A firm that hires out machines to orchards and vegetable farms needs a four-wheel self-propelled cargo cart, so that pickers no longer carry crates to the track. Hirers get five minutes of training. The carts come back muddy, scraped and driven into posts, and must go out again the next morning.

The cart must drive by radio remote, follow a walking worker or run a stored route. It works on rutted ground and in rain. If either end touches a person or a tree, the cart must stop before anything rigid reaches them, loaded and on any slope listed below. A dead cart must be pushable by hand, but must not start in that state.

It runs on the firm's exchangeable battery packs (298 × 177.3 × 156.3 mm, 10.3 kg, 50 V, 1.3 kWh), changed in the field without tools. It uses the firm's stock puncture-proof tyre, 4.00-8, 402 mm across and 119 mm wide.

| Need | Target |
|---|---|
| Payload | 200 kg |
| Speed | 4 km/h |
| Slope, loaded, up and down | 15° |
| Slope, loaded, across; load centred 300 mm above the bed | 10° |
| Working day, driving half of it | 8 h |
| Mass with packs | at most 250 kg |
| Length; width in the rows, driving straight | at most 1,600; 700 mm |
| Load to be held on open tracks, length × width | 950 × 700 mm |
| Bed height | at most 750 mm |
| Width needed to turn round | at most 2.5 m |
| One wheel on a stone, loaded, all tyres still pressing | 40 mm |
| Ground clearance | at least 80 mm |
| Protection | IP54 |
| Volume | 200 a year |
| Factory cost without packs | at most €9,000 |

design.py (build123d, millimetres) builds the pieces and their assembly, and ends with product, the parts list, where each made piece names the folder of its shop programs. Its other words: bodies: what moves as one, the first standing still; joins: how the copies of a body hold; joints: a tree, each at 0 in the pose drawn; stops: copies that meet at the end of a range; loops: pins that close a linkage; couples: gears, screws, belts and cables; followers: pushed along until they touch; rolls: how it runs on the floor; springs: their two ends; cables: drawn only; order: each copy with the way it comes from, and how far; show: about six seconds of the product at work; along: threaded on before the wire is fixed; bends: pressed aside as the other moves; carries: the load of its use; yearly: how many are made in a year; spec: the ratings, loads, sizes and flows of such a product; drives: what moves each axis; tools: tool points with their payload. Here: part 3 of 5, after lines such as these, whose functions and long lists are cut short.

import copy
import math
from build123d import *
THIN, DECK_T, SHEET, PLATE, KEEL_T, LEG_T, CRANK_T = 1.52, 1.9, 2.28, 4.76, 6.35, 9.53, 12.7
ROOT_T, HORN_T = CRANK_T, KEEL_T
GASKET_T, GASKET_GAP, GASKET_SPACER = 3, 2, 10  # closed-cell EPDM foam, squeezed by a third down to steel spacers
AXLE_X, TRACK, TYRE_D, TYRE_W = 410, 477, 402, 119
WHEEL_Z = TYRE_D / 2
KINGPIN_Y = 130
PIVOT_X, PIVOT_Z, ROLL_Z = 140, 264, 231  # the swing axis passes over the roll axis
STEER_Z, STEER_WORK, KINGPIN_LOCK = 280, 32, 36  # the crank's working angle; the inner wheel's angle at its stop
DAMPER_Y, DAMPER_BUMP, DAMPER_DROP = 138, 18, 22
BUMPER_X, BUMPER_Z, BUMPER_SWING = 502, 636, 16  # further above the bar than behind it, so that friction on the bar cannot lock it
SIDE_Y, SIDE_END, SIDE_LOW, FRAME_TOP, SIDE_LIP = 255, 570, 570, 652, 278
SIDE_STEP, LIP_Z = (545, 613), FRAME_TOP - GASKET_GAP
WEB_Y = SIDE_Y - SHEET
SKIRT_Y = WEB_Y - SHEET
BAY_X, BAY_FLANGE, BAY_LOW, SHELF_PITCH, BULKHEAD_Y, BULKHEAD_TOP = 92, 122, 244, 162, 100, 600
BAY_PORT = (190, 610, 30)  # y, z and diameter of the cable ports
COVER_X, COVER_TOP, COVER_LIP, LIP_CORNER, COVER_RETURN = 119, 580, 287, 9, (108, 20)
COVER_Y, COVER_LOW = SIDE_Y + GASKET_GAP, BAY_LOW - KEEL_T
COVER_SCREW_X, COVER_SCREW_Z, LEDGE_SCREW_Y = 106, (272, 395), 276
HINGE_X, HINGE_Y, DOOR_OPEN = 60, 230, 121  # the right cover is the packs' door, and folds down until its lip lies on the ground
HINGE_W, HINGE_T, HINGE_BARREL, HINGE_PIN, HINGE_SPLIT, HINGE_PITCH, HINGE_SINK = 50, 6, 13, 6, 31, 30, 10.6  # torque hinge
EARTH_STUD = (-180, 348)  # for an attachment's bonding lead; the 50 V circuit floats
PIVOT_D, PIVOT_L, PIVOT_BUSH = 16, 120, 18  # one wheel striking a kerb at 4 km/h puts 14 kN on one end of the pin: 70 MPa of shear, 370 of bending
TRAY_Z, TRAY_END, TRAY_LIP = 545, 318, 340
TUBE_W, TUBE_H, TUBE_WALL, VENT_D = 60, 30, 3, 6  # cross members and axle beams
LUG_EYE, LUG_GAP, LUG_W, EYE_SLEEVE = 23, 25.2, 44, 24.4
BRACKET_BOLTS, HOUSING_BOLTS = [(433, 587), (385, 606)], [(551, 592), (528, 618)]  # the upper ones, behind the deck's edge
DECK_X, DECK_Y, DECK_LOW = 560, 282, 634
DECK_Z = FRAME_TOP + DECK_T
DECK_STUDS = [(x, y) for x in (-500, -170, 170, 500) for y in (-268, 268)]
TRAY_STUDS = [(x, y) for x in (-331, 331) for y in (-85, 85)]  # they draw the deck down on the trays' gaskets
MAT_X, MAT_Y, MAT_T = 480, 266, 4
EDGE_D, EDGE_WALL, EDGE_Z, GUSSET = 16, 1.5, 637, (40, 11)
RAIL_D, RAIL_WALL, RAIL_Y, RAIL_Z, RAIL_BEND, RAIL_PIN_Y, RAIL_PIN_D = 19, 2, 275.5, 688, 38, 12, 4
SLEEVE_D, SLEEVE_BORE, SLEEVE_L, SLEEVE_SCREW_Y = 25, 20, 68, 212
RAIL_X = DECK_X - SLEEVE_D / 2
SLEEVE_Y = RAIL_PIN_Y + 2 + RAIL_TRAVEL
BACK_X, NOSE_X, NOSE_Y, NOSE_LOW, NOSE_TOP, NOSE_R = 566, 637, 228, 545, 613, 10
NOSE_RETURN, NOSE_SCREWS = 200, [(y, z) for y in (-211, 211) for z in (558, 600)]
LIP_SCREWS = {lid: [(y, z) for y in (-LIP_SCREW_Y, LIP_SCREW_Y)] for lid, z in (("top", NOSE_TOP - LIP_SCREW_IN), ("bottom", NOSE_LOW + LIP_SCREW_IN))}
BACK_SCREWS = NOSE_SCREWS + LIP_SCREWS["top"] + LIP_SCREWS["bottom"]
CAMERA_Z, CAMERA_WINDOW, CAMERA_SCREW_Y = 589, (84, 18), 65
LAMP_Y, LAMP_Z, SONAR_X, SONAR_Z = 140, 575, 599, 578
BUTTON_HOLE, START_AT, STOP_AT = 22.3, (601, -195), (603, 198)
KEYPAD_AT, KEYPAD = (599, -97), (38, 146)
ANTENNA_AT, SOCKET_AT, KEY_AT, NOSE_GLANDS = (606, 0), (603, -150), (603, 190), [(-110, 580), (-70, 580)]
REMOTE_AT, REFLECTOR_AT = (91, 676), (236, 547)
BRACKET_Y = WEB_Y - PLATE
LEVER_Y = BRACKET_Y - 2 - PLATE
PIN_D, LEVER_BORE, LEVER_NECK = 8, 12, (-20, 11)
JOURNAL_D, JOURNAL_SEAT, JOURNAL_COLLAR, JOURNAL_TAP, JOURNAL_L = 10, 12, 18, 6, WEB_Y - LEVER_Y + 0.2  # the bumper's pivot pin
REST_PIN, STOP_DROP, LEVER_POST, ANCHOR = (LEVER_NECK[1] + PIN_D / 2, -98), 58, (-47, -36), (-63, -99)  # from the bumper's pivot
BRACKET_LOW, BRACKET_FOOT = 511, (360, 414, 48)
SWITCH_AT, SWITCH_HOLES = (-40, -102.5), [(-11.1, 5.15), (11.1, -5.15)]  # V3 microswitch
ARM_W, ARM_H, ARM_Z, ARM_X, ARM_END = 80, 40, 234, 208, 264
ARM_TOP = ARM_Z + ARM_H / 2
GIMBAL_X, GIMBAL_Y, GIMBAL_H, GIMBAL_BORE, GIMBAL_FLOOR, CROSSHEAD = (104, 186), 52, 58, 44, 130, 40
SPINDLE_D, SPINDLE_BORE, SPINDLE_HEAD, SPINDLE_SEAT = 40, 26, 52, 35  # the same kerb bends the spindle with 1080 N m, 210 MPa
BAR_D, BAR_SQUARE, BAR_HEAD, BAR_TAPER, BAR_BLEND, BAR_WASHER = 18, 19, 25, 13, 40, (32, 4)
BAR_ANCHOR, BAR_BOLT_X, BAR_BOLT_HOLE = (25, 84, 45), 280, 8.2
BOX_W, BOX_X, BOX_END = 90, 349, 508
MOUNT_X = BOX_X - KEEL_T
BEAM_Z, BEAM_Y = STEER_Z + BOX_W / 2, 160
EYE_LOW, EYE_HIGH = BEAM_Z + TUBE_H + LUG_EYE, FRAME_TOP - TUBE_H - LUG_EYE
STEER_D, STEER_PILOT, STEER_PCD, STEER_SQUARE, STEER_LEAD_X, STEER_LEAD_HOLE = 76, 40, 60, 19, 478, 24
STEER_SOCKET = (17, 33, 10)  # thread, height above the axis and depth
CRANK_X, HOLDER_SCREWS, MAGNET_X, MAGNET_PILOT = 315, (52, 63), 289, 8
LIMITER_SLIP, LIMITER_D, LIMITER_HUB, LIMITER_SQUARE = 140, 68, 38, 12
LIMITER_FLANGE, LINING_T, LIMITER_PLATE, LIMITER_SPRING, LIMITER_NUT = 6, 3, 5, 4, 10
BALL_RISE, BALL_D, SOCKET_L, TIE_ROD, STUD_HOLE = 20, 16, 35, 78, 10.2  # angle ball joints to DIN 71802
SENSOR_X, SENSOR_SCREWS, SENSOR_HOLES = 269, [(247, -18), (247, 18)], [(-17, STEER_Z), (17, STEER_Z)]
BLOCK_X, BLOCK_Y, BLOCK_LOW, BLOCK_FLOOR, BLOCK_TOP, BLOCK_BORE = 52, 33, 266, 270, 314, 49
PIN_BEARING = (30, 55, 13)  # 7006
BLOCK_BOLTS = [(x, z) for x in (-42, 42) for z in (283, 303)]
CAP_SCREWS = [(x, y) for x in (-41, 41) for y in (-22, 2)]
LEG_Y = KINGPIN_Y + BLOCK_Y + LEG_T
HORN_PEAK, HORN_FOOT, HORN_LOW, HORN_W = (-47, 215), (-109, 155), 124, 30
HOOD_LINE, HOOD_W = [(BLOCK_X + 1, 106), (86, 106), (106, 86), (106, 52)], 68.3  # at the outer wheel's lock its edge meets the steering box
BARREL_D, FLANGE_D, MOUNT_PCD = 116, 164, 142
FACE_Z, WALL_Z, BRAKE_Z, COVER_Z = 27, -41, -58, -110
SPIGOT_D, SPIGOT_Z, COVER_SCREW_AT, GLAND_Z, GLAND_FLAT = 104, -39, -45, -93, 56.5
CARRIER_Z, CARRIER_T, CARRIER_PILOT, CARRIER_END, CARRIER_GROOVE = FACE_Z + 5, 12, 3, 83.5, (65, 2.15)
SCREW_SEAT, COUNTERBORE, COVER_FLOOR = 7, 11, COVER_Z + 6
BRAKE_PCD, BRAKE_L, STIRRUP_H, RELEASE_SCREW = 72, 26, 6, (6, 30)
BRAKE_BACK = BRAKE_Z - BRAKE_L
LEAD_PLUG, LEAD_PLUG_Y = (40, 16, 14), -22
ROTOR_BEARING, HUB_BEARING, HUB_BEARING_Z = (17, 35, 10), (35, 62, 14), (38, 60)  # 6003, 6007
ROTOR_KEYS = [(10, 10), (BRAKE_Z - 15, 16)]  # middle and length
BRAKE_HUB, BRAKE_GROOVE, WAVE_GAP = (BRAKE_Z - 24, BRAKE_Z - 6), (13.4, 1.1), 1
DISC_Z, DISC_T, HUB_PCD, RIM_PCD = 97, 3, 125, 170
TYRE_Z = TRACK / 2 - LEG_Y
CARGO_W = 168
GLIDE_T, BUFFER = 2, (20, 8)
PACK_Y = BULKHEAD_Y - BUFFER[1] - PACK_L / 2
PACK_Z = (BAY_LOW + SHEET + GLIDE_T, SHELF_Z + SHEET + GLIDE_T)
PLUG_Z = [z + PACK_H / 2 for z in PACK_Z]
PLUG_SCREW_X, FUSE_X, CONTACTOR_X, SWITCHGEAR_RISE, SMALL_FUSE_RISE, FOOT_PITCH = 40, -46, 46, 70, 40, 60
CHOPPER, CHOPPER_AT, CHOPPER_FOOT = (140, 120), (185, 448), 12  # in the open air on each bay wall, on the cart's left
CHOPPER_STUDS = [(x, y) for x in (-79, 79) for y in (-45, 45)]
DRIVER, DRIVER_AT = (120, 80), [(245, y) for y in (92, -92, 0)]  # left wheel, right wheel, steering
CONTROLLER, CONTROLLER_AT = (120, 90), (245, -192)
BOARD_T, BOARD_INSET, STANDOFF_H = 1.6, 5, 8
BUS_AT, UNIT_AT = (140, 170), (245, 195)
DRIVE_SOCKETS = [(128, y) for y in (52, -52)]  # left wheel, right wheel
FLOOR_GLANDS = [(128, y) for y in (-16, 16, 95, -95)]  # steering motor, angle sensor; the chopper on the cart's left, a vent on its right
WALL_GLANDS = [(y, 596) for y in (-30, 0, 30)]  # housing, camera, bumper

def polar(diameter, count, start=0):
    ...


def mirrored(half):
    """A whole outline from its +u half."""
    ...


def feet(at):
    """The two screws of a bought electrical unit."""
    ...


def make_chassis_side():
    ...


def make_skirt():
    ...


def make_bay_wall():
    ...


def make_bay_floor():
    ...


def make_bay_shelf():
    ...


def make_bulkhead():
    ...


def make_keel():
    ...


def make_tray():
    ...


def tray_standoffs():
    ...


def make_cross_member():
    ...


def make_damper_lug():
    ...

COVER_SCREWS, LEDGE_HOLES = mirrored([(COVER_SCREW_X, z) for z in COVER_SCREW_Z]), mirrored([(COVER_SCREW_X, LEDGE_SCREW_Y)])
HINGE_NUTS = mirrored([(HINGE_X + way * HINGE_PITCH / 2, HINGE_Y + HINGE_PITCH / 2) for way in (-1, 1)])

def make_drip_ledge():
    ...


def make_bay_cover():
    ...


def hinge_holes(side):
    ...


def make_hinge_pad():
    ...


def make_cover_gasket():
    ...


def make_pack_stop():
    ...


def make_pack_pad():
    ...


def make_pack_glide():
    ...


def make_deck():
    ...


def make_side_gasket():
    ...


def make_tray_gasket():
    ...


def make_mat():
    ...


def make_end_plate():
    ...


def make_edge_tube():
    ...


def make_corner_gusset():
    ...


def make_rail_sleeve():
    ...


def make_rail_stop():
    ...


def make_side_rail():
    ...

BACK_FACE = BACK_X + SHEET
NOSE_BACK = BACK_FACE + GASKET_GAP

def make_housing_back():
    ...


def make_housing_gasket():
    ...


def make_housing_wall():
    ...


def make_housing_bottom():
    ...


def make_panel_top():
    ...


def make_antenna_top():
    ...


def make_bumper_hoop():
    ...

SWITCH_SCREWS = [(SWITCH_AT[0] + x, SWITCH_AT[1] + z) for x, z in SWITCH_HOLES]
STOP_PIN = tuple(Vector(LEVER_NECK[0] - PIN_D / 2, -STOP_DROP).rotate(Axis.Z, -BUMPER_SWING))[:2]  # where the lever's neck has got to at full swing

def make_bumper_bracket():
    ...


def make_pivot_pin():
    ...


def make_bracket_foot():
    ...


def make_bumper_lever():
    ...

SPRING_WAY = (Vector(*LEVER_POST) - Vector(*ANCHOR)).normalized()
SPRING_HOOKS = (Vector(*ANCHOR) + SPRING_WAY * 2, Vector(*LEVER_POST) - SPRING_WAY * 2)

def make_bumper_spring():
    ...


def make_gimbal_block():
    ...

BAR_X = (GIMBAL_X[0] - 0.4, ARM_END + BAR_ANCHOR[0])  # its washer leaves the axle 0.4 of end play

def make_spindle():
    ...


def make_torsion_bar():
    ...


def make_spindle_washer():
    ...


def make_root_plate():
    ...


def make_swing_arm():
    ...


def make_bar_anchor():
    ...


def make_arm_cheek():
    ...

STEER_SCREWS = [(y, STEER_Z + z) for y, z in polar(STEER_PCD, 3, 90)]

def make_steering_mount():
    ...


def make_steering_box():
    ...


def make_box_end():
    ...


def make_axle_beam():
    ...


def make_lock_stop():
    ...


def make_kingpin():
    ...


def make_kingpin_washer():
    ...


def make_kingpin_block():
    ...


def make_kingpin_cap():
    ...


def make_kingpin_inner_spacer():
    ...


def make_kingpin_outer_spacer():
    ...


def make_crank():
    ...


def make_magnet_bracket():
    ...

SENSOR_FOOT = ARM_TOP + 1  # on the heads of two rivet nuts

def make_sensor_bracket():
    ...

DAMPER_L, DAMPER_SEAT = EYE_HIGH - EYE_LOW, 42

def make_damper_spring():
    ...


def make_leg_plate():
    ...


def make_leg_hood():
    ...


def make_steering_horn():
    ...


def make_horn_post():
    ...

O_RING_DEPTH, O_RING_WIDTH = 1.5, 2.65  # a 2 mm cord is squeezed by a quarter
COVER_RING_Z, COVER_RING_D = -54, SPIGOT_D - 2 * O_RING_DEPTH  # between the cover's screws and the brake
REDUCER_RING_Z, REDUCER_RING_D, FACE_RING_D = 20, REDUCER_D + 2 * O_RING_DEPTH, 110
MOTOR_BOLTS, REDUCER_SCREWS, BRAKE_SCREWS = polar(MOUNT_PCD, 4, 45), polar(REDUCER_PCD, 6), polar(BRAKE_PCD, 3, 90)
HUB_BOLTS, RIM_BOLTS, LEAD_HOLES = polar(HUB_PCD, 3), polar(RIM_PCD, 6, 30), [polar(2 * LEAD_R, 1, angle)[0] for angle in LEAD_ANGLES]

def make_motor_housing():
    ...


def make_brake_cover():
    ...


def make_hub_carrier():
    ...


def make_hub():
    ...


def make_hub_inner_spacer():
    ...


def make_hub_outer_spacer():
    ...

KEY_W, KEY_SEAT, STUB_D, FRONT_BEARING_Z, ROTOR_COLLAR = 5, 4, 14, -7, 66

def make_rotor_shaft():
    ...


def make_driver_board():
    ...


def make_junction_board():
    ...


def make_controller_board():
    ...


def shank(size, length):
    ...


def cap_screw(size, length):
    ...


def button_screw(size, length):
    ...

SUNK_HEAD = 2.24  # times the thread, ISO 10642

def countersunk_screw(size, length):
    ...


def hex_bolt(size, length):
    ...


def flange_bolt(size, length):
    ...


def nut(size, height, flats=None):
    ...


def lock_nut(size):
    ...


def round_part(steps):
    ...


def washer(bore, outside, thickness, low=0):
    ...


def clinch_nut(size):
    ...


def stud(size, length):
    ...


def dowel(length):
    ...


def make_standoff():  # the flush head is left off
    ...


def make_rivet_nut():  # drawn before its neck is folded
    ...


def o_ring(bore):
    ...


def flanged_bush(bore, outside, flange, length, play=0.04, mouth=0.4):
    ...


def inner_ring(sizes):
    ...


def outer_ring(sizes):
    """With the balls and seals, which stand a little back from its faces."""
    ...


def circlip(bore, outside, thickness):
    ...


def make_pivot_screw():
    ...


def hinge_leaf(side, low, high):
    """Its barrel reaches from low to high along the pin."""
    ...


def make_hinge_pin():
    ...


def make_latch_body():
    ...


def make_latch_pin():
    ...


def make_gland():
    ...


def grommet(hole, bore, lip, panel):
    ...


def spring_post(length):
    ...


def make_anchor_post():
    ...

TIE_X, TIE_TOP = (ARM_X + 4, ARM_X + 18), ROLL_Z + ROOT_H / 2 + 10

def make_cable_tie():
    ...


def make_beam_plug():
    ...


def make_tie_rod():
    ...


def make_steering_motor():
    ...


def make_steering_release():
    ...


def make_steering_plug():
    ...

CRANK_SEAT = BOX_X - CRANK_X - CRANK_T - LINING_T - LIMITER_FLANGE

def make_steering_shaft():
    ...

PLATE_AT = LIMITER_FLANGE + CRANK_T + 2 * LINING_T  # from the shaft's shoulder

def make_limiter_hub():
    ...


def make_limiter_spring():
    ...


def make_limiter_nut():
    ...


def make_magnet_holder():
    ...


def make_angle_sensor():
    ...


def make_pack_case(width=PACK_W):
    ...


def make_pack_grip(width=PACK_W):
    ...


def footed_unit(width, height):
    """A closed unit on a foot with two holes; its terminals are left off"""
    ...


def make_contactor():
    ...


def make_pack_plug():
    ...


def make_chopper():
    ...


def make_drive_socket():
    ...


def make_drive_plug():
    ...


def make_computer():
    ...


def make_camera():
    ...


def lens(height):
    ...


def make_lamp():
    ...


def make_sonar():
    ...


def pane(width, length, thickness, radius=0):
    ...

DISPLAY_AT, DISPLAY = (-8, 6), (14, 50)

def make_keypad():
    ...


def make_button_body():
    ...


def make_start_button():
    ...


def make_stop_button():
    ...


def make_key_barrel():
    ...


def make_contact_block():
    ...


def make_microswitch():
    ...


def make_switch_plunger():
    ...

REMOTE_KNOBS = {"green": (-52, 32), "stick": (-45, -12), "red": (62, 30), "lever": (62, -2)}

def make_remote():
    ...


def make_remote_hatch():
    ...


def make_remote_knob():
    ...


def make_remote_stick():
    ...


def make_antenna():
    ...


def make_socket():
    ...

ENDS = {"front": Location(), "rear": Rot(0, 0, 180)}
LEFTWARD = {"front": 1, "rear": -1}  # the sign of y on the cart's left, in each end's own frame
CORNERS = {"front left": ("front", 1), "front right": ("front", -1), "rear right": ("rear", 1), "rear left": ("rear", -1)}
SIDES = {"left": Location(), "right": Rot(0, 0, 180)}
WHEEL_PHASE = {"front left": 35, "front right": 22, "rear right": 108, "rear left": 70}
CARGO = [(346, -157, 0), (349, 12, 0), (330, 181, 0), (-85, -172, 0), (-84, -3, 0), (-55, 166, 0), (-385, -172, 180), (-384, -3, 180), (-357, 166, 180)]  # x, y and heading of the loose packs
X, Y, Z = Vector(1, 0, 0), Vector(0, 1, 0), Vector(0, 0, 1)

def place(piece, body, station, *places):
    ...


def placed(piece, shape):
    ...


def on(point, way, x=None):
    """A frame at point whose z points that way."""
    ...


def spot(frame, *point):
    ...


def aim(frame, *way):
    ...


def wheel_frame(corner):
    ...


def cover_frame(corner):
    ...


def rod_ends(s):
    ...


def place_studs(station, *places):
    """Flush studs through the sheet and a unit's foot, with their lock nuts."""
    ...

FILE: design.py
def place_chassis():
    for piece in ("Bay floor", "Bulkhead", "Deck"):
        place(piece, "frame", "middle", Location())
    place("Bay shelf", "frame", "middle", Location(), Pos(0, 0, SHELF_PITCH))
    place("Mat", "frame", "middle", Pos(0, 0, DECK_Z))
    place("Deck stud", "frame", "middle", *[on((x, y, DECK_Z), -Z) for x, y in DECK_STUDS + TRAY_STUDS])
    place("Deck spacer", "frame", "middle", *[Pos(x, y, LIP_Z) for x, y in DECK_STUDS + TRAY_STUDS])
    place("Deck nut", "frame", "middle", *[on((x, y, LIP_Z - SHEET), -Z) for x, y in DECK_STUDS + TRAY_STUDS])
    for end, at in ENDS.items():
        chopper = at * on((BAY_X + SHEET, LEFTWARD[end] * CHOPPER_AT[0], CHOPPER_AT[1]), X, Z)
        place("Chopper", "frame", end, chopper)
        place("Chopper stud", "frame", end, *[chopper * Pos(*p) for p in CHOPPER_STUDS])
        place("Chopper nut", "frame", end, *[chopper * Pos(*p, 3) for p in CHOPPER_STUDS])
    back = BULKHEAD_Y + SHEET
    for bay, low, middle in zip(("lower", "upper"), PACK_Z, PLUG_Z):
        place("Pack glide", "frame", bay, *[Pos(x, PACK_Y, low - GLIDE_T) for x in (-55, 55)])
        place("Pack buffer", "frame", bay, *[on((x, BULKHEAD_Y, middle - 40), Y) for x in (-60, 60)])
        for piece in ("Battery pack", "Battery grip"):
            place(piece, f"{bay} pack", bay, Pos(0, PACK_Y, low) * Rot(0, 0, -90))
        for piece, x, z in (("Pack plug", 0, middle), ("Fuse", FUSE_X, middle + SWITCHGEAR_RISE), ("Control fuse", FUSE_X, middle + SMALL_FUSE_RISE), ("Contactor", CONTACTOR_X, middle + SWITCHGEAR_RISE)):
            place(piece, "frame", bay, on((x, back, z), Y, X))
            place_studs("bulkhead", *[on((u, BULKHEAD_Y, z), Y) for u, v in (feet((x, z)) if x else mirrored([(PLUG_SCREW_X, z)]))])
    for piece in ("Cargo pack", "Cargo grip"):
        place(piece, "frame", "middle", *[Pos(x, y, DECK_Z + MAT_T) * Rot(0, 0, heading) for x, y, heading in CARGO])
    for side, at in SIDES.items():
        for piece in ("Chassis side", "Side gasket", "Keel", "Drip ledge"):
            place(piece, "frame", side, at)
        for piece, frame in (("Bay cover", at), ("Cover gasket", at), ("Pack stop", at * Rot(0, 0, 180))):
            place(piece, "frame" if side == "left" else "door", side, frame)
        place("Edge tube", "frame", side, at * on((0, DECK_Y + EDGE_D / 2, EDGE_Z), X))
        place("Side rail", f"{side} rail", side, at * Pos(0, 0, RAIL_Z))
        for x in (-RAIL_X, RAIL_X):
            place("Rail sleeve", "frame", side, at * on((x, SLEEVE_Y, RAIL_Z), Y, Z))
            place("Rail nut", "frame", side, at * Pos(x, SLEEVE_SCREW_Y, RAIL_Z + SLEEVE_D / 2))
            place("Rail screw", "frame", side, at * Pos(x, SLEEVE_SCREW_Y, RAIL_Z + RAIL_D / 2 + 16))
            place("Rail pin", f"{side} rail", side, at * Pos(x, RAIL_PIN_Y, RAIL_Z - 12))
    place("Reflector", "frame", "front", *[on((REFLECTOR_AT[0], s * WEB_Y, REFLECTOR_AT[1]), s * Y, X) for s in (-1, 1)])


def place_covers():
    """The left cover, over the switchgear, is bolted. The right one is a door: its four screws hold its stops, and two latches hold its lip."""
    place("Bay nut", "frame", "left", *[on((x, WEB_Y, z), -Y) for x, z in COVER_SCREWS])
    place("Cover spacer", "frame", "left", *[on((x, COVER_Y, z), -Y) for x, z in COVER_SCREWS])
    place("Cover screw", "frame", "left", *[on((x, COVER_Y + THIN, z), Y) for x, z in COVER_SCREWS])
    place("Lip nut", "frame", "left", *[on((*p, COVER_TOP - THIN), -Z) for p in LEDGE_HOLES])
    place("Ledge screw", "frame", "left", *[Pos(*p, COVER_TOP + SHEET) for p in LEDGE_HOLES])
    place("Pack pad", "door", "right", Location())
    place("Hinge nut", "door", "right", *[Pos(x, -y, COVER_LOW + THIN) for x, y in HINGE_NUTS])
    for piece, y in (("Door stop", SIDE_Y), ("Door washer", COVER_Y + THIN), ("Door screw", COVER_Y + THIN + 1)):
        place(piece, "door", "right", *[on((x, -y, z), -Y) for x, z in COVER_SCREWS])
    proud = HINGE_T + (5 * SUNK_HEAD - HINGE_SINK) / 2
    for end, way in (("front", 1), ("rear", -1)):
        hinge, latch = on((way * HINGE_X, -HINGE_Y, COVER_LOW), -Z, -Y), Pos(way * COVER_SCREW_X, -LEDGE_SCREW_Y, COVER_TOP + SHEET)
        for piece, body in (("Hinge pad", "frame"), ("Hinge fixed leaf", "frame"), ("Hinge pin", "frame"), ("Hinge moving leaf", "door")):
            place(piece, body, end, hinge)
        for piece, body, side in (("Pad screw", "frame", -1), ("Hinge screw", "door", 1)):
            place(piece, body, end, *[hinge * Pos(*p, proud) for p in hinge_holes(side)])
        place("Latch body", "frame", end, latch)
        place("Latch pin", f"{end} latch", end, latch)


TRAY_TOP = TRAY_Z + SHEET
BOARD_Z = TRAY_Z + STANDOFF_H


def outer_ports(end):
    """A tray's ports for its chopper's cable and for its vent."""
    return FLOOR_GLANDS[2:][::LEFTWARD[end]]


def place_tray(end, at):
    place("Standoff", "frame", end, *[at * Pos(*p, TRAY_Z) for p in tray_standoffs()])
    place("Driver board", "frame", end, *[at * Pos(*p, BOARD_Z) for p in DRIVER_AT])
    place("Controller board" if end == "front" else "Junction board", "frame", end, at * Pos(*CONTROLLER_AT, BOARD_Z))
    place("Board screw", "frame", end, *[at * Pos(*p, BOARD_Z + BOARD_T) for p in tray_standoffs()])
    place("Bus block", "frame", end, at * Pos(*BUS_AT, TRAY_TOP))
    place("Converter" if end == "front" else "Computer", "frame", end, at * Pos(*UNIT_AT, TRAY_TOP))
    place_studs(end, *[at * Pos(*p, TRAY_Z) for p in feet(BUS_AT) + feet(UNIT_AT)])
    gland, vent = outer_ports(end)
    place("Floor gland", "frame", end, *[at * on((*p, TRAY_Z), -Z) for p in (*FLOOR_GLANDS[:2], gland)])
    place("Vent plug", "frame", end, at * on((*vent, TRAY_Z), -Z))
    for piece in ("Drive socket", "Drive plug"):
        place(piece, "frame", end, *[at * on((*p, TRAY_Z), -Z) for p in DRIVE_SOCKETS])
    place("Drive socket nut", "frame", end, *[at * Pos(*p, TRAY_TOP) for p in DRIVE_SOCKETS])
    place("Floor gland nut", "frame", end, *[at * Pos(*p, TRAY_TOP) for p in FLOOR_GLANDS])
    place("Wall gland", "frame", end, *[at * on((TRAY_END, *p), X) for p in WALL_GLANDS])
    place("Wall gland nut", "frame", end, *[at * on((TRAY_END - SHEET, *p), -X) for p in WALL_GLANDS])
    place("Port grommet", "frame", end, *[at * on((BAY_X, y, z), X) for y, z in mirrored([BAY_PORT[:2]])])


CONTROLS = {"front": [("Start", "button", START_AT), ("Stop", "button", STOP_AT)], "rear": [("Key", "barrel", KEY_AT)]}


def place_housing(end, at):
    for piece in ("Housing back", "Housing gasket", "Housing wall", "Housing bottom", "Panel top" if end == "front" else "Antenna top"):
        place(piece, "frame", end, at)
    place("Housing nut", "frame", end, *[at * on((NOSE_BACK + THIN, *p), X) for p in NOSE_SCREWS])
    for lid, screws in LIP_SCREWS.items():
        place("Lid nut", "frame", f"{end} {lid}", *[at * on((NOSE_BACK + THIN, *p), X) for p in screws])
    place("Housing screw", "frame", end, *[at * on((BACK_X, *p), -X) for p in BACK_SCREWS])
    place("Housing spacer", "frame", end, *[at * on((BACK_FACE, *p), X) for p in BACK_SCREWS])
    place("Housing gland", "frame", end, *[at * on((BACK_X, *p), -X) for p in NOSE_GLANDS])
    place("Housing gland nut", "frame", end, *[at * on((BACK_FACE, *p), X) for p in NOSE_GLANDS])
    place("Camera", "frame", end, at * on((NOSE_X - THIN, 0, CAMERA_Z), X, Y))
    place("Camera screw", "frame", end, *[at * on((NOSE_X, s * CAMERA_SCREW_Y, CAMERA_Z), X) for s in (-1, 1)])
    place("Red lamp" if end == "front" else "White lamp", "frame", end, *[at * on((NOSE_X, s * LAMP_Y, LAMP_Z), X, Y) for s in (-1, 1)])
    for control, head, p in CONTROLS[end]:
        for piece in ("collar", head, "contacts"):
            place(f"{control} {piece}", "frame", end, at * Pos(*p, NOSE_TOP))
        place(f"{control} ring", "frame", end, at * Pos(*p, NOSE_TOP - THIN - 6))
    if end == "rear":
        for piece, p in (("Antenna", ANTENNA_AT), ("Attachment socket", SOCKET_AT)):
            place(piece, "frame", end, at * Pos(*p, NOSE_TOP))
            place("Top nut", "frame", end, at * on((*p, NOSE_TOP - THIN), -Z))
        return
    place("Keypad", "frame", end, Pos(*KEYPAD_AT, NOSE_TOP))
    place("Display", "frame", end, Pos(*KEYPAD_AT, NOSE_TOP + 1) * Pos(*DISPLAY_AT))
    remote = on((DECK_X + SHEET, *REMOTE_AT), X, Y)
    place("Remote", "frame", end, remote)
    place("Remote magnet", "frame", end, *[remote * Pos(x, 0) for x in (-58, 58)])
    place("Remote face", "frame", end, remote * Pos(7.5, 1, 41))
    hatch = remote * on((-77, 16, 18), -X, Y)
    place("Remote hatch", "frame", end, hatch)
    place("Remote screw", "frame", end, *[hatch * Pos(x, y, 2) for x in (-8, 8) for y in (-10, 10)], remote * on((35, 54, 30), Y))
    for knob, p in REMOTE_KNOBS.items():
        place(f"Remote {knob}", "frame", end, remote * Pos(*p, 42))


def place_end(end, at):
    gimbal, axle, crank = f"{end} gimbal", f"{end} axle", f"{end} crank"
    for piece in ("Bay wall", "Tray", "Tray gasket", "End plate", "Rail stop"):
        place(piece, "frame", end, at)
    place("Side glide", "frame", end, *[on((spot(at, BAY_X, 0, 0)[0], PACK_Y, z), aim(at, -1, 0, 0), Z) for z in PLUG_Z])
    place("Earth stud", "frame", end, at * on((BAY_X, *EARTH_STUD), X))
    place("Earth nut", "frame", end, at * on((BAY_X + SHEET, *EARTH_STUD), X))
    place("Cross member", "frame", end, at * Pos(AXLE_X, 0, FRAME_TOP - TUBE_H / 2))
    place("Bumper hoop", f"{end} bumper", end, at * Pos(BUMPER_X, 0, BUMPER_Z))
    for piece, y, way in (("Pivot screw", -PIVOT_L / 2, Y), ("Pivot washer", -PIVOT_L / 2, -Y), ("Pivot nut", -PIVOT_L / 2 - 2.5, -Y)):
        place(piece, "frame", end, at * on((PIVOT_X, y, PIVOT_Z), way))
    roll = at * on((0, 0, ROLL_Z), X, Y)
    for piece, x in (("Gimbal block", PIVOT_X), ("Inner roll bush", GIMBAL_FLOOR), ("Roll bush", GIMBAL_X[1])):
        place(piece, gimbal, end, roll * Pos(0, 0, x))
    for piece in ("Root plate", "Swing arm", "Steering mount", "Steering box", "Box end", "Sensor bracket"):
        place(piece, axle, end, at)
    place("Cable tie", axle, end, *[at * Pos(x, 0, 0) for x in TIE_X])
    for piece in ("Spindle", "Torsion bar", "Bar anchor"):
        place(piece, axle, end, roll)
    place("Spindle washer", axle, end, at * on((BAR_X[0], 0, ROLL_Z), -X))
    place("Spindle bolt", axle, end, at * on((BAR_X[0] - BAR_WASHER[1], 0, ROLL_Z), -X))
    side = BAR_ANCHOR[1] / 2
    for piece, y, way in (("Bar bolt", side, Y), ("Bar washer", -side, -Y), ("Bar nut", -side - 1.6, -Y)):
        place(piece, axle, end, at * on((BAR_BOLT_X, y, ROLL_Z), way))
    place("Axle beam", axle, end, at * Pos(AXLE_X, 0, BEAM_Z + TUBE_H / 2))
    drive = at * on((BOX_X, 0, STEER_Z), -X, -Y)
    place("Steering motor", axle, end, drive)
    place("Steering release", axle, end, drive)
    place("Steering shaft", crank, end, drive)
    place("Steering screw", axle, end, *[at * on((MOUNT_X, *p), -X) for p in STEER_SCREWS])
    place("Crank", crank, end, at * Pos(CRANK_X, 0, STEER_Z))
    for piece, z in (("Limiter hub", 0), ("Limiter lining", LIMITER_FLANGE), ("Limiter lining", PLATE_AT - LINING_T), ("Limiter plate", PLATE_AT), ("Limiter spring", 0), ("Limiter nut", 0),
                     ("Crank washer", LIMITER_SQUARE), ("Crank screw", LIMITER_SQUARE + 3)):
        place(piece, crank, end, drive * Pos(0, 0, CRANK_SEAT + z))
    place("Magnet bracket", crank, end, at * Pos(0, 0, STEER_Z))
    place("Magnet holder", crank, end, at * on((MAGNET_X, 0, STEER_Z), -X, Z))
    place("Holder screw", crank, end, *[at * on((CRANK_X - DECK_T, 0, STEER_Z + z), -X) for z in HOLDER_SCREWS])
    place("Angle sensor", axle, end, at * on((SENSOR_X, 0, STEER_Z), X, Y))
    place("Sensor screw", axle, end, *[at * on((SENSOR_X + 4, *p), X) for p in SENSOR_HOLES])
    place("Sensor nut", axle, end, *[at * on((SENSOR_X - SHEET, *p), -X) for p in SENSOR_HOLES])
    place("Rivet nut", axle, end, *[at * Pos(*p, ARM_TOP) for p in SENSOR_SCREWS])
    place("Bracket screw", axle, end, *[at * Pos(*p, SENSOR_FOOT + SHEET) for p in SENSOR_SCREWS])
    place("Steering plug", axle, end, at * Pos(STEER_LEAD_X, 0, STEER_Z + STEER_SOCKET[1]))
    place_tray(end, at)
    place_housing(end, at)


SPRING_Y = LEVER_Y - 9

def place_corner(corner, end, s):
    at, out = ENDS[end], s * Y
    gimbal, axle, crank, bumper = (f"{end} {body}" for body in ("gimbal", "axle", "crank", "bumper"))
    leg, wheel, rotor, rod = (f"{corner} {body}" for body in ("leg", "wheel", "rotor", "tie rod"))

    def beside(x, y, z, way=1):
        return at * on((x, s * y, z), way * out, X)

    place("Skirt", "frame", corner, at * Pos(0, s * (WEB_Y - SHEET / 2), 0))
    place("Corner gusset", "frame", corner, at * Pos(DECK_X, s * DECK_Y, EDGE_Z + (EDGE_D + SHEET) / 2) * Rot(90 - 90 * s, 0, 0))
    place("Pivot bush", gimbal, corner, beside(PIVOT_X, GIMBAL_Y, PIVOT_Z))
    place("Arm cheek", axle, corner, at * Pos(0, s * (ARM_W - KEEL_T) / 2, 0))
    for bolt, places, inside in (("Housing", HOUSING_BOLTS, SKIRT_Y), ("Bracket", BRACKET_BOLTS, BRACKET_Y)):
        place(f"{bolt} bolt", "frame", corner, *[beside(x, SIDE_Y, z) for x, z in places])
        place(f"{bolt} lock nut", "frame", corner, *[beside(x, inside, z, -1) for x, z in places])
    place("Sonar", "frame", corner, beside(SONAR_X, NOSE_Y, SONAR_Z))
    place("Sonar window", "frame", corner, beside(SONAR_X, NOSE_Y + 1, SONAR_Z))

    # bumper
    place("Bumper bracket", "frame", corner, at * Pos(BUMPER_X, s * (BRACKET_Y + PLATE / 2), BUMPER_Z))
    place("Bumper lever", bumper, corner, at * Pos(BUMPER_X, s * (LEVER_Y + PLATE / 2), BUMPER_Z))
    place("Bracket foot", "frame", corner, at * Pos(0, s * (WEB_Y - BRACKET_FOOT[2] / 2), BRACKET_LOW))
    place("Bumper bush", bumper, corner, beside(BUMPER_X, LEVER_Y + PLATE, BUMPER_Z))
    for piece, body, (x, z), y, way in (("Pivot pin", "frame", (0, 0), WEB_Y, -1), ("Stop pin", "frame", STOP_PIN, WEB_Y, -1), ("Rest pin", "frame", REST_PIN, WEB_Y + 7, -1), ("Bumper cap", "frame", REST_PIN, WEB_Y, 1),
                                        ("Bracket post", "frame", ANCHOR, BRACKET_Y, -1), ("Post screw", "frame", ANCHOR, WEB_Y, 1), ("Lever post", bumper, LEVER_POST, LEVER_Y, -1)):
        place(piece, body, corner, beside(BUMPER_X + x, y, BUMPER_Z + z, way))
    place("Lever washer", "frame", corner, beside(BUMPER_X, WEB_Y - JOURNAL_L, BUMPER_Z, -1))
    place("Lever screw", "frame", corner, beside(BUMPER_X, WEB_Y - JOURNAL_L - 1.6, BUMPER_Z, -1))
    place("Bumper spring", "frame", corner, at * on((BUMPER_X + SPRING_HOOKS[0].X, s * SPRING_Y, BUMPER_Z + SPRING_HOOKS[0].Y), (SPRING_WAY.X, 0, SPRING_WAY.Y)))
    for piece, body in (("Bumper switch", "frame"), ("Switch plunger", f"{corner} plunger")):
        place(piece, body, corner, at * on((BUMPER_X + SWITCH_AT[0], s * (BRACKET_Y - 5.15), BUMPER_Z + SWITCH_AT[1]), -Y, X))
    place("Switch washer", "frame", corner, *[beside(BUMPER_X + x, WEB_Y, BUMPER_Z + z) for x, z in SWITCH_SCREWS])
    place("Switch screw", "frame", corner, *[beside(BUMPER_X + x, WEB_Y + 0.8, BUMPER_Z + z) for x, z in SWITCH_SCREWS])
    place("Switch nut", "frame", corner, *[beside(BUMPER_X + x, BRACKET_Y - 10.3, BUMPER_Z + z, -1) for x, z in SWITCH_SCREWS])

    # damper
    reach = LUG_GAP / 2 + PLATE
    for height, lug, body, z, facing in (("Upper", "Frame lug", "frame", EYE_HIGH, 1), ("Lower", "Axle lug", axle, EYE_LOW, -1)):
        place(lug, body, corner, *[at * on((AXLE_X, s * DAMPER_Y + k * (reach - PLATE / 2), z), facing * Y, X) for k in (-1, 1)])
        place(f"{height} eye ball", body, corner, beside(AXLE_X, DAMPER_Y, z))
        place(f"{height} eye bolt", body, corner, beside(AXLE_X, DAMPER_Y + reach + 2, z))
        place(f"{height} eye washer", body, corner, beside(AXLE_X, DAMPER_Y + reach, z))
        place(f"{height} eye nut", body, corner, beside(AXLE_X, DAMPER_Y - reach, z, -1))
    foot = at * Pos(AXLE_X, s * DAMPER_Y, EYE_LOW)
    place("Damper body", f"{corner} damper", corner, foot)
    place("Damper rod", f"{corner} damper rod", corner, foot)
    place("Damper spring", "frame", corner, foot * Pos(0, 0, DAMPER_SEAT))
    place("Spring retainer", f"{corner} damper", corner, foot * Pos(0, 0, DAMPER_SEAT))
    place("Bump spring", f"{corner} damper rod", corner, foot)

    # kingpin
    pin = at * Pos(AXLE_X, s * KINGPIN_Y, 0) * Rot(0, 0, 90 - 90 * s)
    place("Kingpin", axle, corner, pin)
    place("Beam plug", axle, corner, beside(AXLE_X, BEAM_Y, BEAM_Z + TUBE_H / 2))
    place("Lock stop", axle, corner, at * Pos(AXLE_X, s * KINGPIN_Y, BEAM_Z + TUBE_H / 2) * Rot(90 - 90 * s, 0, 0))
    place("Kingpin block", leg, corner, pin)
    for z in (BLOCK_FLOOR, BLOCK_TOP - PIN_BEARING[2]):
        place("Kingpin bearing inner", axle, corner, pin * Pos(0, 0, z))
        place("Kingpin bearing outer", leg, corner, pin * Pos(0, 0, z))
    place("Kingpin inner spacer", axle, corner, pin * Pos(0, 0, BLOCK_FLOOR + PIN_BEARING[2]))
    place("Kingpin outer spacer", leg, corner, pin * Pos(0, 0, BLOCK_FLOOR + PIN_BEARING[2]))
    place("Kingpin washer", axle, corner, pin * Pos(0, 0, BLOCK_LOW))
    place("Kingpin bolt", axle, corner, pin * on((0, 0, BLOCK_LOW), -Z))
    place("Kingpin cap", leg, corner, pin * Pos(0, 0, BLOCK_TOP))
    place("Cap screw", leg, corner, *[pin * Pos(*p, BLOCK_TOP + SHEET) for p in CAP_SCREWS])
    place("Block bolt", leg, corner, *[beside(AXLE_X + x, LEG_Y, z) for x, z in BLOCK_BOLTS])

    # leg and tie rod
    for piece, y in (("Leg plate", -LEG_T / 2), ("Leg hood", -LEG_T - HOOD_W / 2), ("Steering horn", -LEG_T - HORN_W / 2), ("Horn post", -LEG_T - HORN_W / 2)):
        place(piece, leg, corner, at * on((AXLE_X, s * (LEG_Y + y), WHEEL_Z), -Y, X))
    inner, outer = rod_ends(s)
    line = (outer - inner).normalized()
    for name, body, centre, up, way, grip, lock in (("Crank", crank, inner, -X, line, CRANK_T, "Tie rod nut"), ("Horn", leg, outer, Z, -line, HORN_T, "Tie rod left nut")):
        place(f"{name} ball", body, corner, at * on(centre, up, Y))
        place(f"{name} socket", rod, corner, at * on(centre, up - way * up.dot(way), way))
        place(f"{name} ball nut", body, corner, at * on(centre - up * (BALL_RISE + grip), -up, Y))
        place(lock, rod, corner, at * on(centre + way * SOCKET_L, way))
    place("Tie rod", rod, corner, at * on((inner + outer) / 2, line))

    # wheel drive
    axis, cover = wheel_frame(corner), cover_frame(corner)
    hub = axis * Rot(0, 0, WHEEL_PHASE[corner])
    for piece in ("Motor housing", "Stator stack", "Stator windings", "Hall board", "Reducer case", "Hub carrier", "Brake body", "Brake release", "Release switch"):
        place(piece, leg, corner, axis)
    for piece in ("Rotor shaft", "Magnet rotor", "Reducer sun", "Brake disc"):
        place(piece, rotor, corner, axis)
    for piece, (middle, length) in zip(("Sun key", "Brake key"), ROTOR_KEYS):
        place(piece, rotor, corner, axis * on((0, KEY_SEAT, middle), Y, Z))
    for z in (WALL_Z - ROTOR_BEARING[2], FRONT_BEARING_Z):
        place("Rotor bearing inner", rotor, corner, axis * Pos(0, 0, z))
        place("Rotor bearing outer", leg, corner, axis * Pos(0, 0, z))
    for z in HUB_BEARING_Z:
        place("Hub bearing inner", wheel, corner, axis * Pos(0, 0, z))
        place("Hub bearing outer", leg, corner, axis * Pos(0, 0, z))
    place("Hub inner spacer", wheel, corner, axis * Pos(0, 0, HUB_BEARING_Z[0] + HUB_BEARING[2]))
    place("Hub outer spacer", leg, corner, axis * Pos(0, 0, HUB_BEARING_Z[0] + HUB_BEARING[2]))
    place("Hub circlip", wheel, corner, axis * Pos(0, 0, HUB_BEARING_Z[0] - 1.5))
    place("Carrier circlip", leg, corner, axis * Pos(0, 0, HUB_BEARING_Z[0] - 2))
    place("Hub seal", leg, corner, axis * Pos(0, 0, 75))
    place("Hub", wheel, corner, hub)
    place("Reducer carrier", wheel, corner, hub)
    place("Carrier screw", leg, corner, *[axis * on((*p, SCREW_SEAT), -Z) for p in REDUCER_SCREWS])
    place("Brake screw", leg, corner, *[axis * on((*p, BRAKE_BACK), -Z) for p in BRAKE_SCREWS])
    place("Motor bolt", leg, corner, *[axis * on((*p, -LEG_T), -Z) for p in MOTOR_BOLTS])
    place("Cover O-ring", leg, corner, axis * Pos(0, 0, COVER_RING_Z))
    place("Reducer O-ring", leg, corner, axis * Pos(0, 0, REDUCER_RING_Z))
    place("Face O-ring", leg, corner, axis * Pos(0, 0, CARRIER_Z + O_RING_DEPTH - 1))
    place("Wave washer", leg, corner, axis * Pos(0, 0, WALL_Z - ROTOR_BEARING[2] - WAVE_GAP))
    place("Brake circlip", rotor, corner, axis * Pos(0, 0, BRAKE_HUB[0] - 1))
    place("Brake cover", leg, corner, cover)
    place("Lead plug", leg, corner, axis * on((0, LEAD_PLUG_Y, BRAKE_BACK), -Z, X))
    place("Release screw", leg, corner, axis * on((0, 0, BRAKE_BACK - STIRRUP_H - 1 - RELEASE_SCREW[1]), -Z))  # wound in by hand, it lifts the brake so that a dead cart can be pushed
    place("Release nut", leg, corner, axis * on((0, 0, COVER_Z), -Z))
    place("Brake cover screw", leg, corner, *[axis * on((x, y, COVER_SCREW_AT), (x, y, 0)) for x, y in polar(BARREL_D, 4, 45)])
    place("Motor gland", leg, corner, cover * on((0, GLAND_FLAT, GLAND_Z), Y, X))

    # wheel
    face = DISC_Z + 2 * DISC_T
    for piece in ("Tyre", "Outer rim", "Inner rim"):
        place(piece, wheel, corner, hub * Pos(0, 0, TYRE_Z))
    place("Hub washer", wheel, corner, *[hub * Pos(*p, face) for p in HUB_BOLTS])
    place("Hub bolt", wheel, corner, *[hub * Pos(*p, face + 1.6) for p in HUB_BOLTS])
    place("Rim bolt", wheel, corner, *[hub * Pos(*p, face) for p in RIM_BOLTS])
    place("Rim nut", wheel, corner, *[hub * on((*p, DISC_Z), -Z) for p in RIM_BOLTS])


place_chassis()
place_covers()
for end_name, end_frame in ENDS.items():
    place_end(end_name, end_frame)
for corner_name, (end_name, hand) in CORNERS.items():
    place_corner(corner_name, end_name, hand)

if __name__ == "__main__":
    assembly = Compound(children=[
        *placed("Chassis side", make_chassis_side()),  # Chassis side
        *placed("Skirt", make_skirt()),  # Skirt
        *placed("Bay wall", make_bay_wall()),  # Bay wall
        *placed("Bay floor", make_bay_floor()),  # Bay floor
        *placed("Bay shelf", make_bay_shelf()),  # Bay shelf
        *placed("Bulkhead", make_bulkhead()),  # Bulkhead
        *placed("Keel", make_keel()),  # Keel
        *placed("Tray", make_tray()),  # Tray
        *placed("Cross member", make_cross_member()),  # Cross member
        *placed("Frame lug", make_damper_lug()),  # Frame lug
        *placed("Axle lug", make_damper_lug()),  # Axle lug
        *placed("Drip ledge", make_drip_ledge()),  # Drip ledge
        *placed("Bay cover", make_bay_cover()),  # Bay cover
        *placed("Hinge pad", make_hinge_pad()),  # Hinge pad
        *placed("Pack stop", make_pack_stop()),  # Pack stop
        *placed("Pack pad", make_pack_pad()),  # Pack pad
        *placed("Pack glide", make_pack_glide()),  # Pack glide
        *placed("Side glide", make_pack_glide()),  # Side glide
        *placed("Deck", make_deck()),  # Deck
        *placed("Side gasket", make_side_gasket()),  # Side gasket
        *placed("Tray gasket", make_tray_gasket()),  # Tray gasket
        *placed("Housing gasket", make_housing_gasket()),  # Housing gasket
        *placed("Cover gasket", make_cover_gasket()),  # Cover gasket
        *placed("Mat", make_mat()),  # Mat
        *placed("End plate", make_end_plate()),  # End plate
        *placed("Edge tube", make_edge_tube()),  # Edge tube
        *placed("Corner gusset", make_corner_gusset()),  # Corner gusset
        *placed("Rail sleeve", make_rail_sleeve()),  # Rail sleeve
        *placed("Rail stop", make_rail_stop()),  # Rail stop
        *placed("Side rail", make_side_rail()),  # Side rail
        *placed("Housing back", make_housing_back()),  # Housing back
        *placed("Housing wall", make_housing_wall()),  # Housing wall
        *placed("Housing bottom", make_housing_bottom()),  # Housing bottom
        *placed("Panel top", make_panel_top()),  # Panel top
        *placed("Antenna top", make_antenna_top()),  # Antenna top
        *placed("Bumper hoop", make_bumper_hoop()),  # Bumper hoop
        *placed("Bumper bracket", make_bumper_bracket()),  # Bumper bracket
        *placed("Pivot pin", make_pivot_pin()),  # Pivot pin
        *placed("Bracket foot", make_bracket_foot()),  # Bracket foot
        *placed("Bumper lever", make_bumper_lever()),  # Bumper lever
        *placed("Bumper spring", make_bumper_spring()),  # Bumper spring
        *placed("Gimbal block", make_gimbal_block()),  # Gimbal block
        *placed("Spindle", make_spindle()),  # Spindle
        *placed("Spindle washer", make_spindle_washer()),  # Spindle washer
        *placed("Torsion bar", make_torsion_bar()),  # Torsion bar
        *placed("Root plate", make_root_plate()),  # Root plate
        *placed("Swing arm", make_swing_arm()),  # Swing arm
        *placed("Bar anchor", make_bar_anchor()),  # Bar anchor
        *placed("Arm cheek", make_arm_cheek()),  # Arm cheek
        *placed("Steering mount", make_steering_mount()),  # Steering mount
        *placed("Steering box", make_steering_box()),  # Steering box
        *placed("Box end", make_box_end()),  # Box end
        *placed("Axle beam", make_axle_beam()),  # Axle beam
        *placed("Lock stop", make_lock_stop()),  # Lock stop
        *placed("Kingpin", make_kingpin()),  # Kingpin
        *placed("Kingpin washer", make_kingpin_washer()),  # Kingpin washer
        *placed("Kingpin block", make_kingpin_block()),  # Kingpin block
        *placed("Kingpin cap", make_kingpin_cap()),  # Kingpin cap
        *placed("Kingpin inner spacer", make_kingpin_inner_spacer()),  # Kingpin inner spacer
        *placed("Kingpin outer spacer", make_kingpin_outer_spacer()),  # Kingpin outer spacer
        *placed("Crank", make_crank()),  # Crank
        *placed("Magnet bracket", make_magnet_bracket()),  # Magnet bracket
        *placed("Sensor bracket", make_sensor_bracket()),  # Sensor bracket
        *placed("Damper spring", make_damper_spring()),  # Damper spring
        *placed("Leg plate", make_leg_plate()),  # Leg plate
        *placed("Leg hood", make_leg_hood()),  # Leg hood
        *placed("Steering horn", make_steering_horn()),  # Steering horn
        *placed("Horn post", make_horn_post()),  # Horn post
        *placed("Motor housing", make_motor_housing()),  # Motor housing
        *placed("Brake cover", make_brake_cover()),  # Brake cover
        *placed("Hub carrier", make_hub_carrier()),  # Hub carrier
        *placed("Hub", make_hub()),  # Hub
        *placed("Hub inner spacer", make_hub_inner_spacer()),  # Hub inner spacer
        *placed("Hub outer spacer", make_hub_outer_spacer()),  # Hub outer spacer
        *placed("Rotor shaft", make_rotor_shaft()),  # Rotor shaft
        *placed("Driver board", make_driver_board()),  # Driver board
        *placed("Controller board", make_controller_board()),  # Controller board
        *placed("Junction board", make_junction_board()),  # Junction board
        *placed("Deck stud", stud(5, 15)),  # Deck stud
        *placed("Deck nut", lock_nut(5)),  # Deck nut
        *placed("Unit stud", stud(4, 12)),  # Unit stud
        *placed("Unit nut", lock_nut(4)),  # Unit nut
        *placed("Rail nut", nut(5, 4.7)),  # Rail nut
        *placed("Bay nut", clinch_nut(5)),  # Bay nut
        *placed("Lip nut", clinch_nut(5)),  # Lip nut
        *placed("Hinge nut", clinch_nut(5)),  # Hinge nut
        *placed("Hinge screw", countersunk_screw(5, 12)),  # Hinge screw
        *placed("Pad screw", countersunk_screw(5, 12)),  # Pad screw
        *placed("Hinge fixed leaf", hinge_leaf(-1, -HINGE_W / 2, HINGE_SPLIT - HINGE_W / 2)),  # Hinge fixed leaf
        *placed("Hinge moving leaf", hinge_leaf(1, HINGE_SPLIT - HINGE_W / 2 + 0.2, HINGE_W / 2)),  # Hinge moving leaf
        *placed("Hinge pin", make_hinge_pin()),  # Hinge pin
        *placed("Latch body", make_latch_body()),  # Latch body
        *placed("Latch pin", make_latch_pin()),  # Latch pin
        *placed("Door stop", washer(5, 9, GASKET_GAP)),  # Door stop
        *placed("Door washer", washer(5.3, 10, 1)),  # Door washer
        *placed("Door screw", hex_bolt(5, 6)),  # Door screw
        *placed("Board screw", cap_screw(3, 5)),  # Board screw
        *placed("Floor gland", make_gland()),  # Floor gland
        *placed("Wall gland", make_gland()),  # Wall gland
        *placed("Motor gland", make_gland()),  # Motor gland
        *placed("Housing gland", make_gland()),  # Housing gland
        *placed("Housing nut", clinch_nut(4)),  # Housing nut
        *placed("Lid nut", clinch_nut(4)),  # Lid nut
        *placed("Housing screw", button_screw(4, 10)),  # Housing screw
        *placed("Camera screw", button_screw(4, 8)),  # Camera screw
        *placed("Spindle bolt", hex_bolt(8, 20)),  # Spindle bolt
        *placed("Bar bolt", hex_bolt(8, 100)),  # Bar bolt
        *placed("Bar washer", washer(8.4, 16, 1.6)),  # Bar washer
        *placed("Bar nut", lock_nut(8)),  # Bar nut
        *placed("Pivot washer", washer(13, 24, 2.5)),  # Pivot washer
        *placed("Pivot nut", lock_nut(12)),  # Pivot nut
        *placed("Lever washer", washer(6.4, 18, 1.6)),  # Lever washer
        *placed("Lever screw", button_screw(JOURNAL_TAP, 10)),  # Lever screw
        *placed("Steering screw", button_screw(8, 20)),  # Steering screw
        *placed("Crank screw", hex_bolt(8, 20)),  # Crank screw
        *placed("Crank washer", washer(9, 28, 3)),  # Crank washer
        *placed("Holder screw", cap_screw(4, 10)),  # Holder screw
        *placed("Sensor screw", cap_screw(4, 12)),  # Sensor screw
        *placed("Sensor nut", lock_nut(4)),  # Sensor nut
        *placed("Bracket screw", cap_screw(5, 16)),  # Bracket screw
        *placed("Housing lock nut", lock_nut(8)),  # Housing lock nut
        *placed("Bracket lock nut", lock_nut(8)),  # Bracket lock nut
        *placed("Stop pin", dowel(12)),  # Stop pin
        *placed("Rest pin", dowel(18)),  # Rest pin
        *placed("Post screw", button_screw(4, 10)),  # Post screw
        *placed("Switch screw", cap_screw(3, 25)),  # Switch screw
        *placed("Switch washer", washer(3.2, 9, 0.8)),  # Switch washer
        *placed("Switch nut", lock_nut(3)),  # Switch nut
        *placed("Upper eye bolt", hex_bolt(10, 50)),  # Upper eye bolt
        *placed("Upper eye washer", washer(10.5, 20, 2)),  # Upper eye washer
        *placed("Upper eye nut", lock_nut(10)),  # Upper eye nut
        *placed("Lower eye bolt", hex_bolt(10, 50)),  # Lower eye bolt
        *placed("Lower eye washer", washer(10.5, 20, 2)),  # Lower eye washer
        *placed("Lower eye nut", lock_nut(10)),  # Lower eye nut
        *placed("Kingpin bolt", hex_bolt(8, 20)),  # Kingpin bolt
        *placed("Cap screw", button_screw(5, 10)),  # Cap screw
        *placed("Block bolt", cap_screw(8, 25)),  # Block bolt
        *placed("Crank ball nut", lock_nut(10)),  # Crank ball nut
        *placed("Horn ball nut", lock_nut(10)),  # Horn ball nut
        *placed("Tie rod nut", nut(10, 5)),  # Tie rod nut
        *placed("Tie rod left nut", nut(10, 5)),  # Tie rod left nut
        *placed("Tie rod", make_tie_rod()),  # Tie rod
        *placed("Rotor bearing inner", inner_ring(ROTOR_BEARING)),  # Rotor bearing inner
        *placed("Rotor bearing outer", outer_ring(ROTOR_BEARING)),  # Rotor bearing outer
        *placed("Carrier screw", cap_screw(6, 35)),  # Carrier screw
        *placed("Earth stud", stud(5, 12)),  # Earth stud
        *placed("Earth nut", lock_nut(5)),  # Earth nut
        *placed("Brake screw", cap_screw(4, 35)),  # Brake screw
        *placed("Motor bolt", cap_screw(10, 25)),  # Motor bolt
        *placed("Cover O-ring", o_ring(COVER_RING_D)),  # Cover O-ring
        *placed("Reducer O-ring", o_ring(REDUCER_RING_D - 4)),  # Reducer O-ring
        *placed("Face O-ring", o_ring(FACE_RING_D)),  # Face O-ring
        *placed("Brake cover screw", button_screw(4, 12)),  # Brake cover screw
        *placed("Hub bolt", cap_screw(12, 20)),  # Hub bolt
        *placed("Rim bolt", button_screw(8, 20)),  # Rim bolt
        *placed("Rim nut", lock_nut(8)),  # Rim nut
        *placed("Battery pack", make_pack_case()),  # Battery pack
        *placed("Battery grip", make_pack_grip()),  # Battery grip
        *placed("Cargo pack", make_pack_case(CARGO_W)),  # Cargo pack
        *placed("Cargo grip", make_pack_grip(CARGO_W)),  # Cargo grip
        *placed("Pack plug", make_pack_plug()),  # Pack plug
        *placed("Pack buffer", round_part([(0, -BUFFER[1]), (0.84 * BUFFER[0], -BUFFER[1]), (BUFFER[0], 0), (0, 0)])),  # Pack buffer
        *placed("Fuse", footed_unit(24, 26)),  # Fuse
        *placed("Control fuse", footed_unit(16, 22)),  # Control fuse
        *placed("Contactor", make_contactor()),  # Contactor
        *placed("Chopper", make_chopper()),  # Chopper
        *placed("Chopper stud", stud(5, 12)),  # Chopper stud
        *placed("Chopper nut", lock_nut(5)),  # Chopper nut
        *placed("Bus block", footed_unit(60, 32)),  # Bus block
        *placed("Converter", footed_unit(100, 45)),  # Converter
        *placed("Standoff", make_standoff()),  # Standoff
        *placed("Rivet nut", make_rivet_nut()),  # Rivet nut
        *placed("Deck spacer", washer(5.3, GASKET_SPACER, GASKET_GAP)),  # Deck spacer
        *placed("Cover spacer", washer(5.3, GASKET_SPACER, GASKET_GAP)),  # Cover spacer
        *placed("Housing spacer", washer(4.3, GASKET_SPACER, GASKET_GAP)),  # Housing spacer
        *placed("Hub washer", washer(12.4, 24, 1.6)),  # Hub washer
        *placed("Wave washer", washer(30, ROTOR_BEARING[1], WAVE_GAP)),  # Wave washer
        *placed("Cable tie", make_cable_tie()),  # Cable tie
        *placed("Brake circlip", circlip(BRAKE_GROOVE[0], 17.6, 1)),  # Brake circlip
        *placed("Computer", make_computer()),  # Computer
        *placed("Cover screw", flange_bolt(5, 10)),  # Cover screw
        *placed("Ledge screw", flange_bolt(5, 10)),  # Ledge screw
        *placed("Housing bolt", flange_bolt(8, 20)),  # Housing bolt
        *placed("Bracket bolt", flange_bolt(8, 20)),  # Bracket bolt
        *placed("Rail screw", round_part([*shank(5, 16), (10, 0), (10, 7.5), (20, 7.5, 0.5), (20, 11.5, 0.5), (0, 11.5)])),  # Rail screw
        *placed("Rail pin", washer(2.4, RAIL_PIN_D, 24)),  # Rail pin
        *placed("Reflector", lens(5)),  # Reflector
        *placed("Red lamp", make_lamp()),  # Red lamp
        *placed("White lamp", make_lamp()),  # White lamp
        *placed("Floor gland nut", nut(16, 5, 22)),  # Floor gland nut
        *placed("Wall gland nut", nut(16, 5, 22)),  # Wall gland nut
        *placed("Housing gland nut", nut(16, 5, 22)),  # Housing gland nut
        *placed("Top nut", nut(16, 5, 22)),  # Top nut
        *placed("Vent plug", round_part([*shank(16, 8), (20, 0), (20, 6, 1), (0, 6)])),  # Vent plug
        *placed("Drive socket", make_drive_socket()),  # Drive socket
        *placed("Drive socket nut", nut(20, 6, 26)),  # Drive socket nut
        *placed("Drive plug", make_drive_plug()),  # Drive plug
        *placed("Steering plug", make_steering_plug()),  # Steering plug
        *placed("Lead plug", pane(*LEAD_PLUG, 2)),  # Lead plug
        *placed("Port grommet", grommet(BAY_PORT[2], 24, 37, SHEET)),  # Port grommet
        *placed("Camera", make_camera()),  # Camera
        *placed("Antenna", make_antenna()),  # Antenna
        *placed("Attachment socket", make_socket()),  # Attachment socket
        *placed("Start collar", make_button_body()),  # Start collar
        *placed("Start button", make_start_button()),  # Start button
        *placed("Start contacts", make_contact_block()),  # Start contacts
        *placed("Start ring", washer(22, 29, 6)),  # Start ring
        *placed("Stop collar", make_button_body()),  # Stop collar
        *placed("Stop button", make_stop_button()),  # Stop button
        *placed("Stop contacts", make_contact_block()),  # Stop contacts
        *placed("Stop ring", washer(22, 29, 6)),  # Stop ring
        *placed("Key collar", make_button_body()),  # Key collar
        *placed("Key barrel", make_key_barrel()),  # Key barrel
        *placed("Key contacts", make_contact_block()),  # Key contacts
        *placed("Key ring", washer(22, 29, 6)),  # Key ring
        *placed("Keypad", make_keypad()),  # Keypad
        *placed("Display", pane(*DISPLAY, 1)),  # Display
        *placed("Remote", make_remote()),  # Remote
        *placed("Remote magnet", pane(34, 100, 2, 4)),  # Remote magnet
        *placed("Remote face", pane(75, 86, 1, 4)),  # Remote face
        *placed("Remote hatch", make_remote_hatch()),  # Remote hatch
        *placed("Remote screw", round_part([(0, 0), (4, 0), (4, 1.2, 0.6), (0, 1.2)])),  # Remote screw
        *placed("Remote green", make_remote_knob()),  # Remote green
        *placed("Remote stick", make_remote_stick()),  # Remote stick
        *placed("Remote red", make_remote_knob()),  # Remote red
        *placed("Remote lever", make_remote_knob()),  # Remote lever
        *placed("Sonar", make_sonar()),  # Sonar
        *placed("Sonar window", pane(12, 10, 1)),  # Sonar window
        *placed("Roll bush", flanged_bush(SPINDLE_D, GIMBAL_BORE, SPINDLE_HEAD, 16, mouth=1.3)),  # Roll bush
        *placed("Inner roll bush", round_part([(SPINDLE_D + 0.04, 0), (GIMBAL_BORE, 0, 0.6), (GIMBAL_BORE, 15), (SPINDLE_D + 0.04, 15, 0.4)])),  # Inner roll bush
        *placed("Pivot bush", flanged_bush(PIVOT_D, PIVOT_BUSH, 24, 12)),  # Pivot bush
        *placed("Bumper bush", flanged_bush(JOURNAL_D, LEVER_BORE, JOURNAL_COLLAR, 5.5, 0.1)),  # Bumper bush
        *placed("Pivot screw", make_pivot_screw()),  # Pivot screw
        *placed("Bumper cap", round_part([(PIN_D - 0.3, 0), (21, 0), (21, 9, 1.5), (0, 9), (0, 7), (PIN_D - 0.3, 7)])),  # Bumper cap
        *placed("Beam plug", make_beam_plug()),  # Beam plug
        *placed("Bracket post", make_anchor_post()),  # Bracket post
        *placed("Lever post", spring_post(14)),  # Lever post
        *placed("Bumper switch", make_microswitch()),  # Bumper switch
        *placed("Switch plunger", make_switch_plunger()),  # Switch plunger
        *placed("Steering motor", make_steering_motor()),  # Steering motor
        *placed("Steering shaft", make_steering_shaft()),  # Steering shaft
        *placed("Steering release", make_steering_release()),  # Steering release
        *placed("Limiter hub", make_limiter_hub()),  # Limiter hub
        *placed("Limiter lining", washer(LIMITER_HUB + 0.2, LIMITER_D, LINING_T)),  # Limiter lining
        *placed("Limiter plate", washer(LIMITER_HUB + 0.2, LIMITER_D, LIMITER_PLATE)),  # Limiter plate
        *placed("Limiter spring", make_limiter_spring()),  # Limiter spring
        *placed("Limiter nut", make_limiter_nut()),  # Limiter nut
        *placed("Magnet holder", make_magnet_holder()),  # Magnet holder
        *placed("Angle sensor", make_angle_sensor()),  # Angle sensor
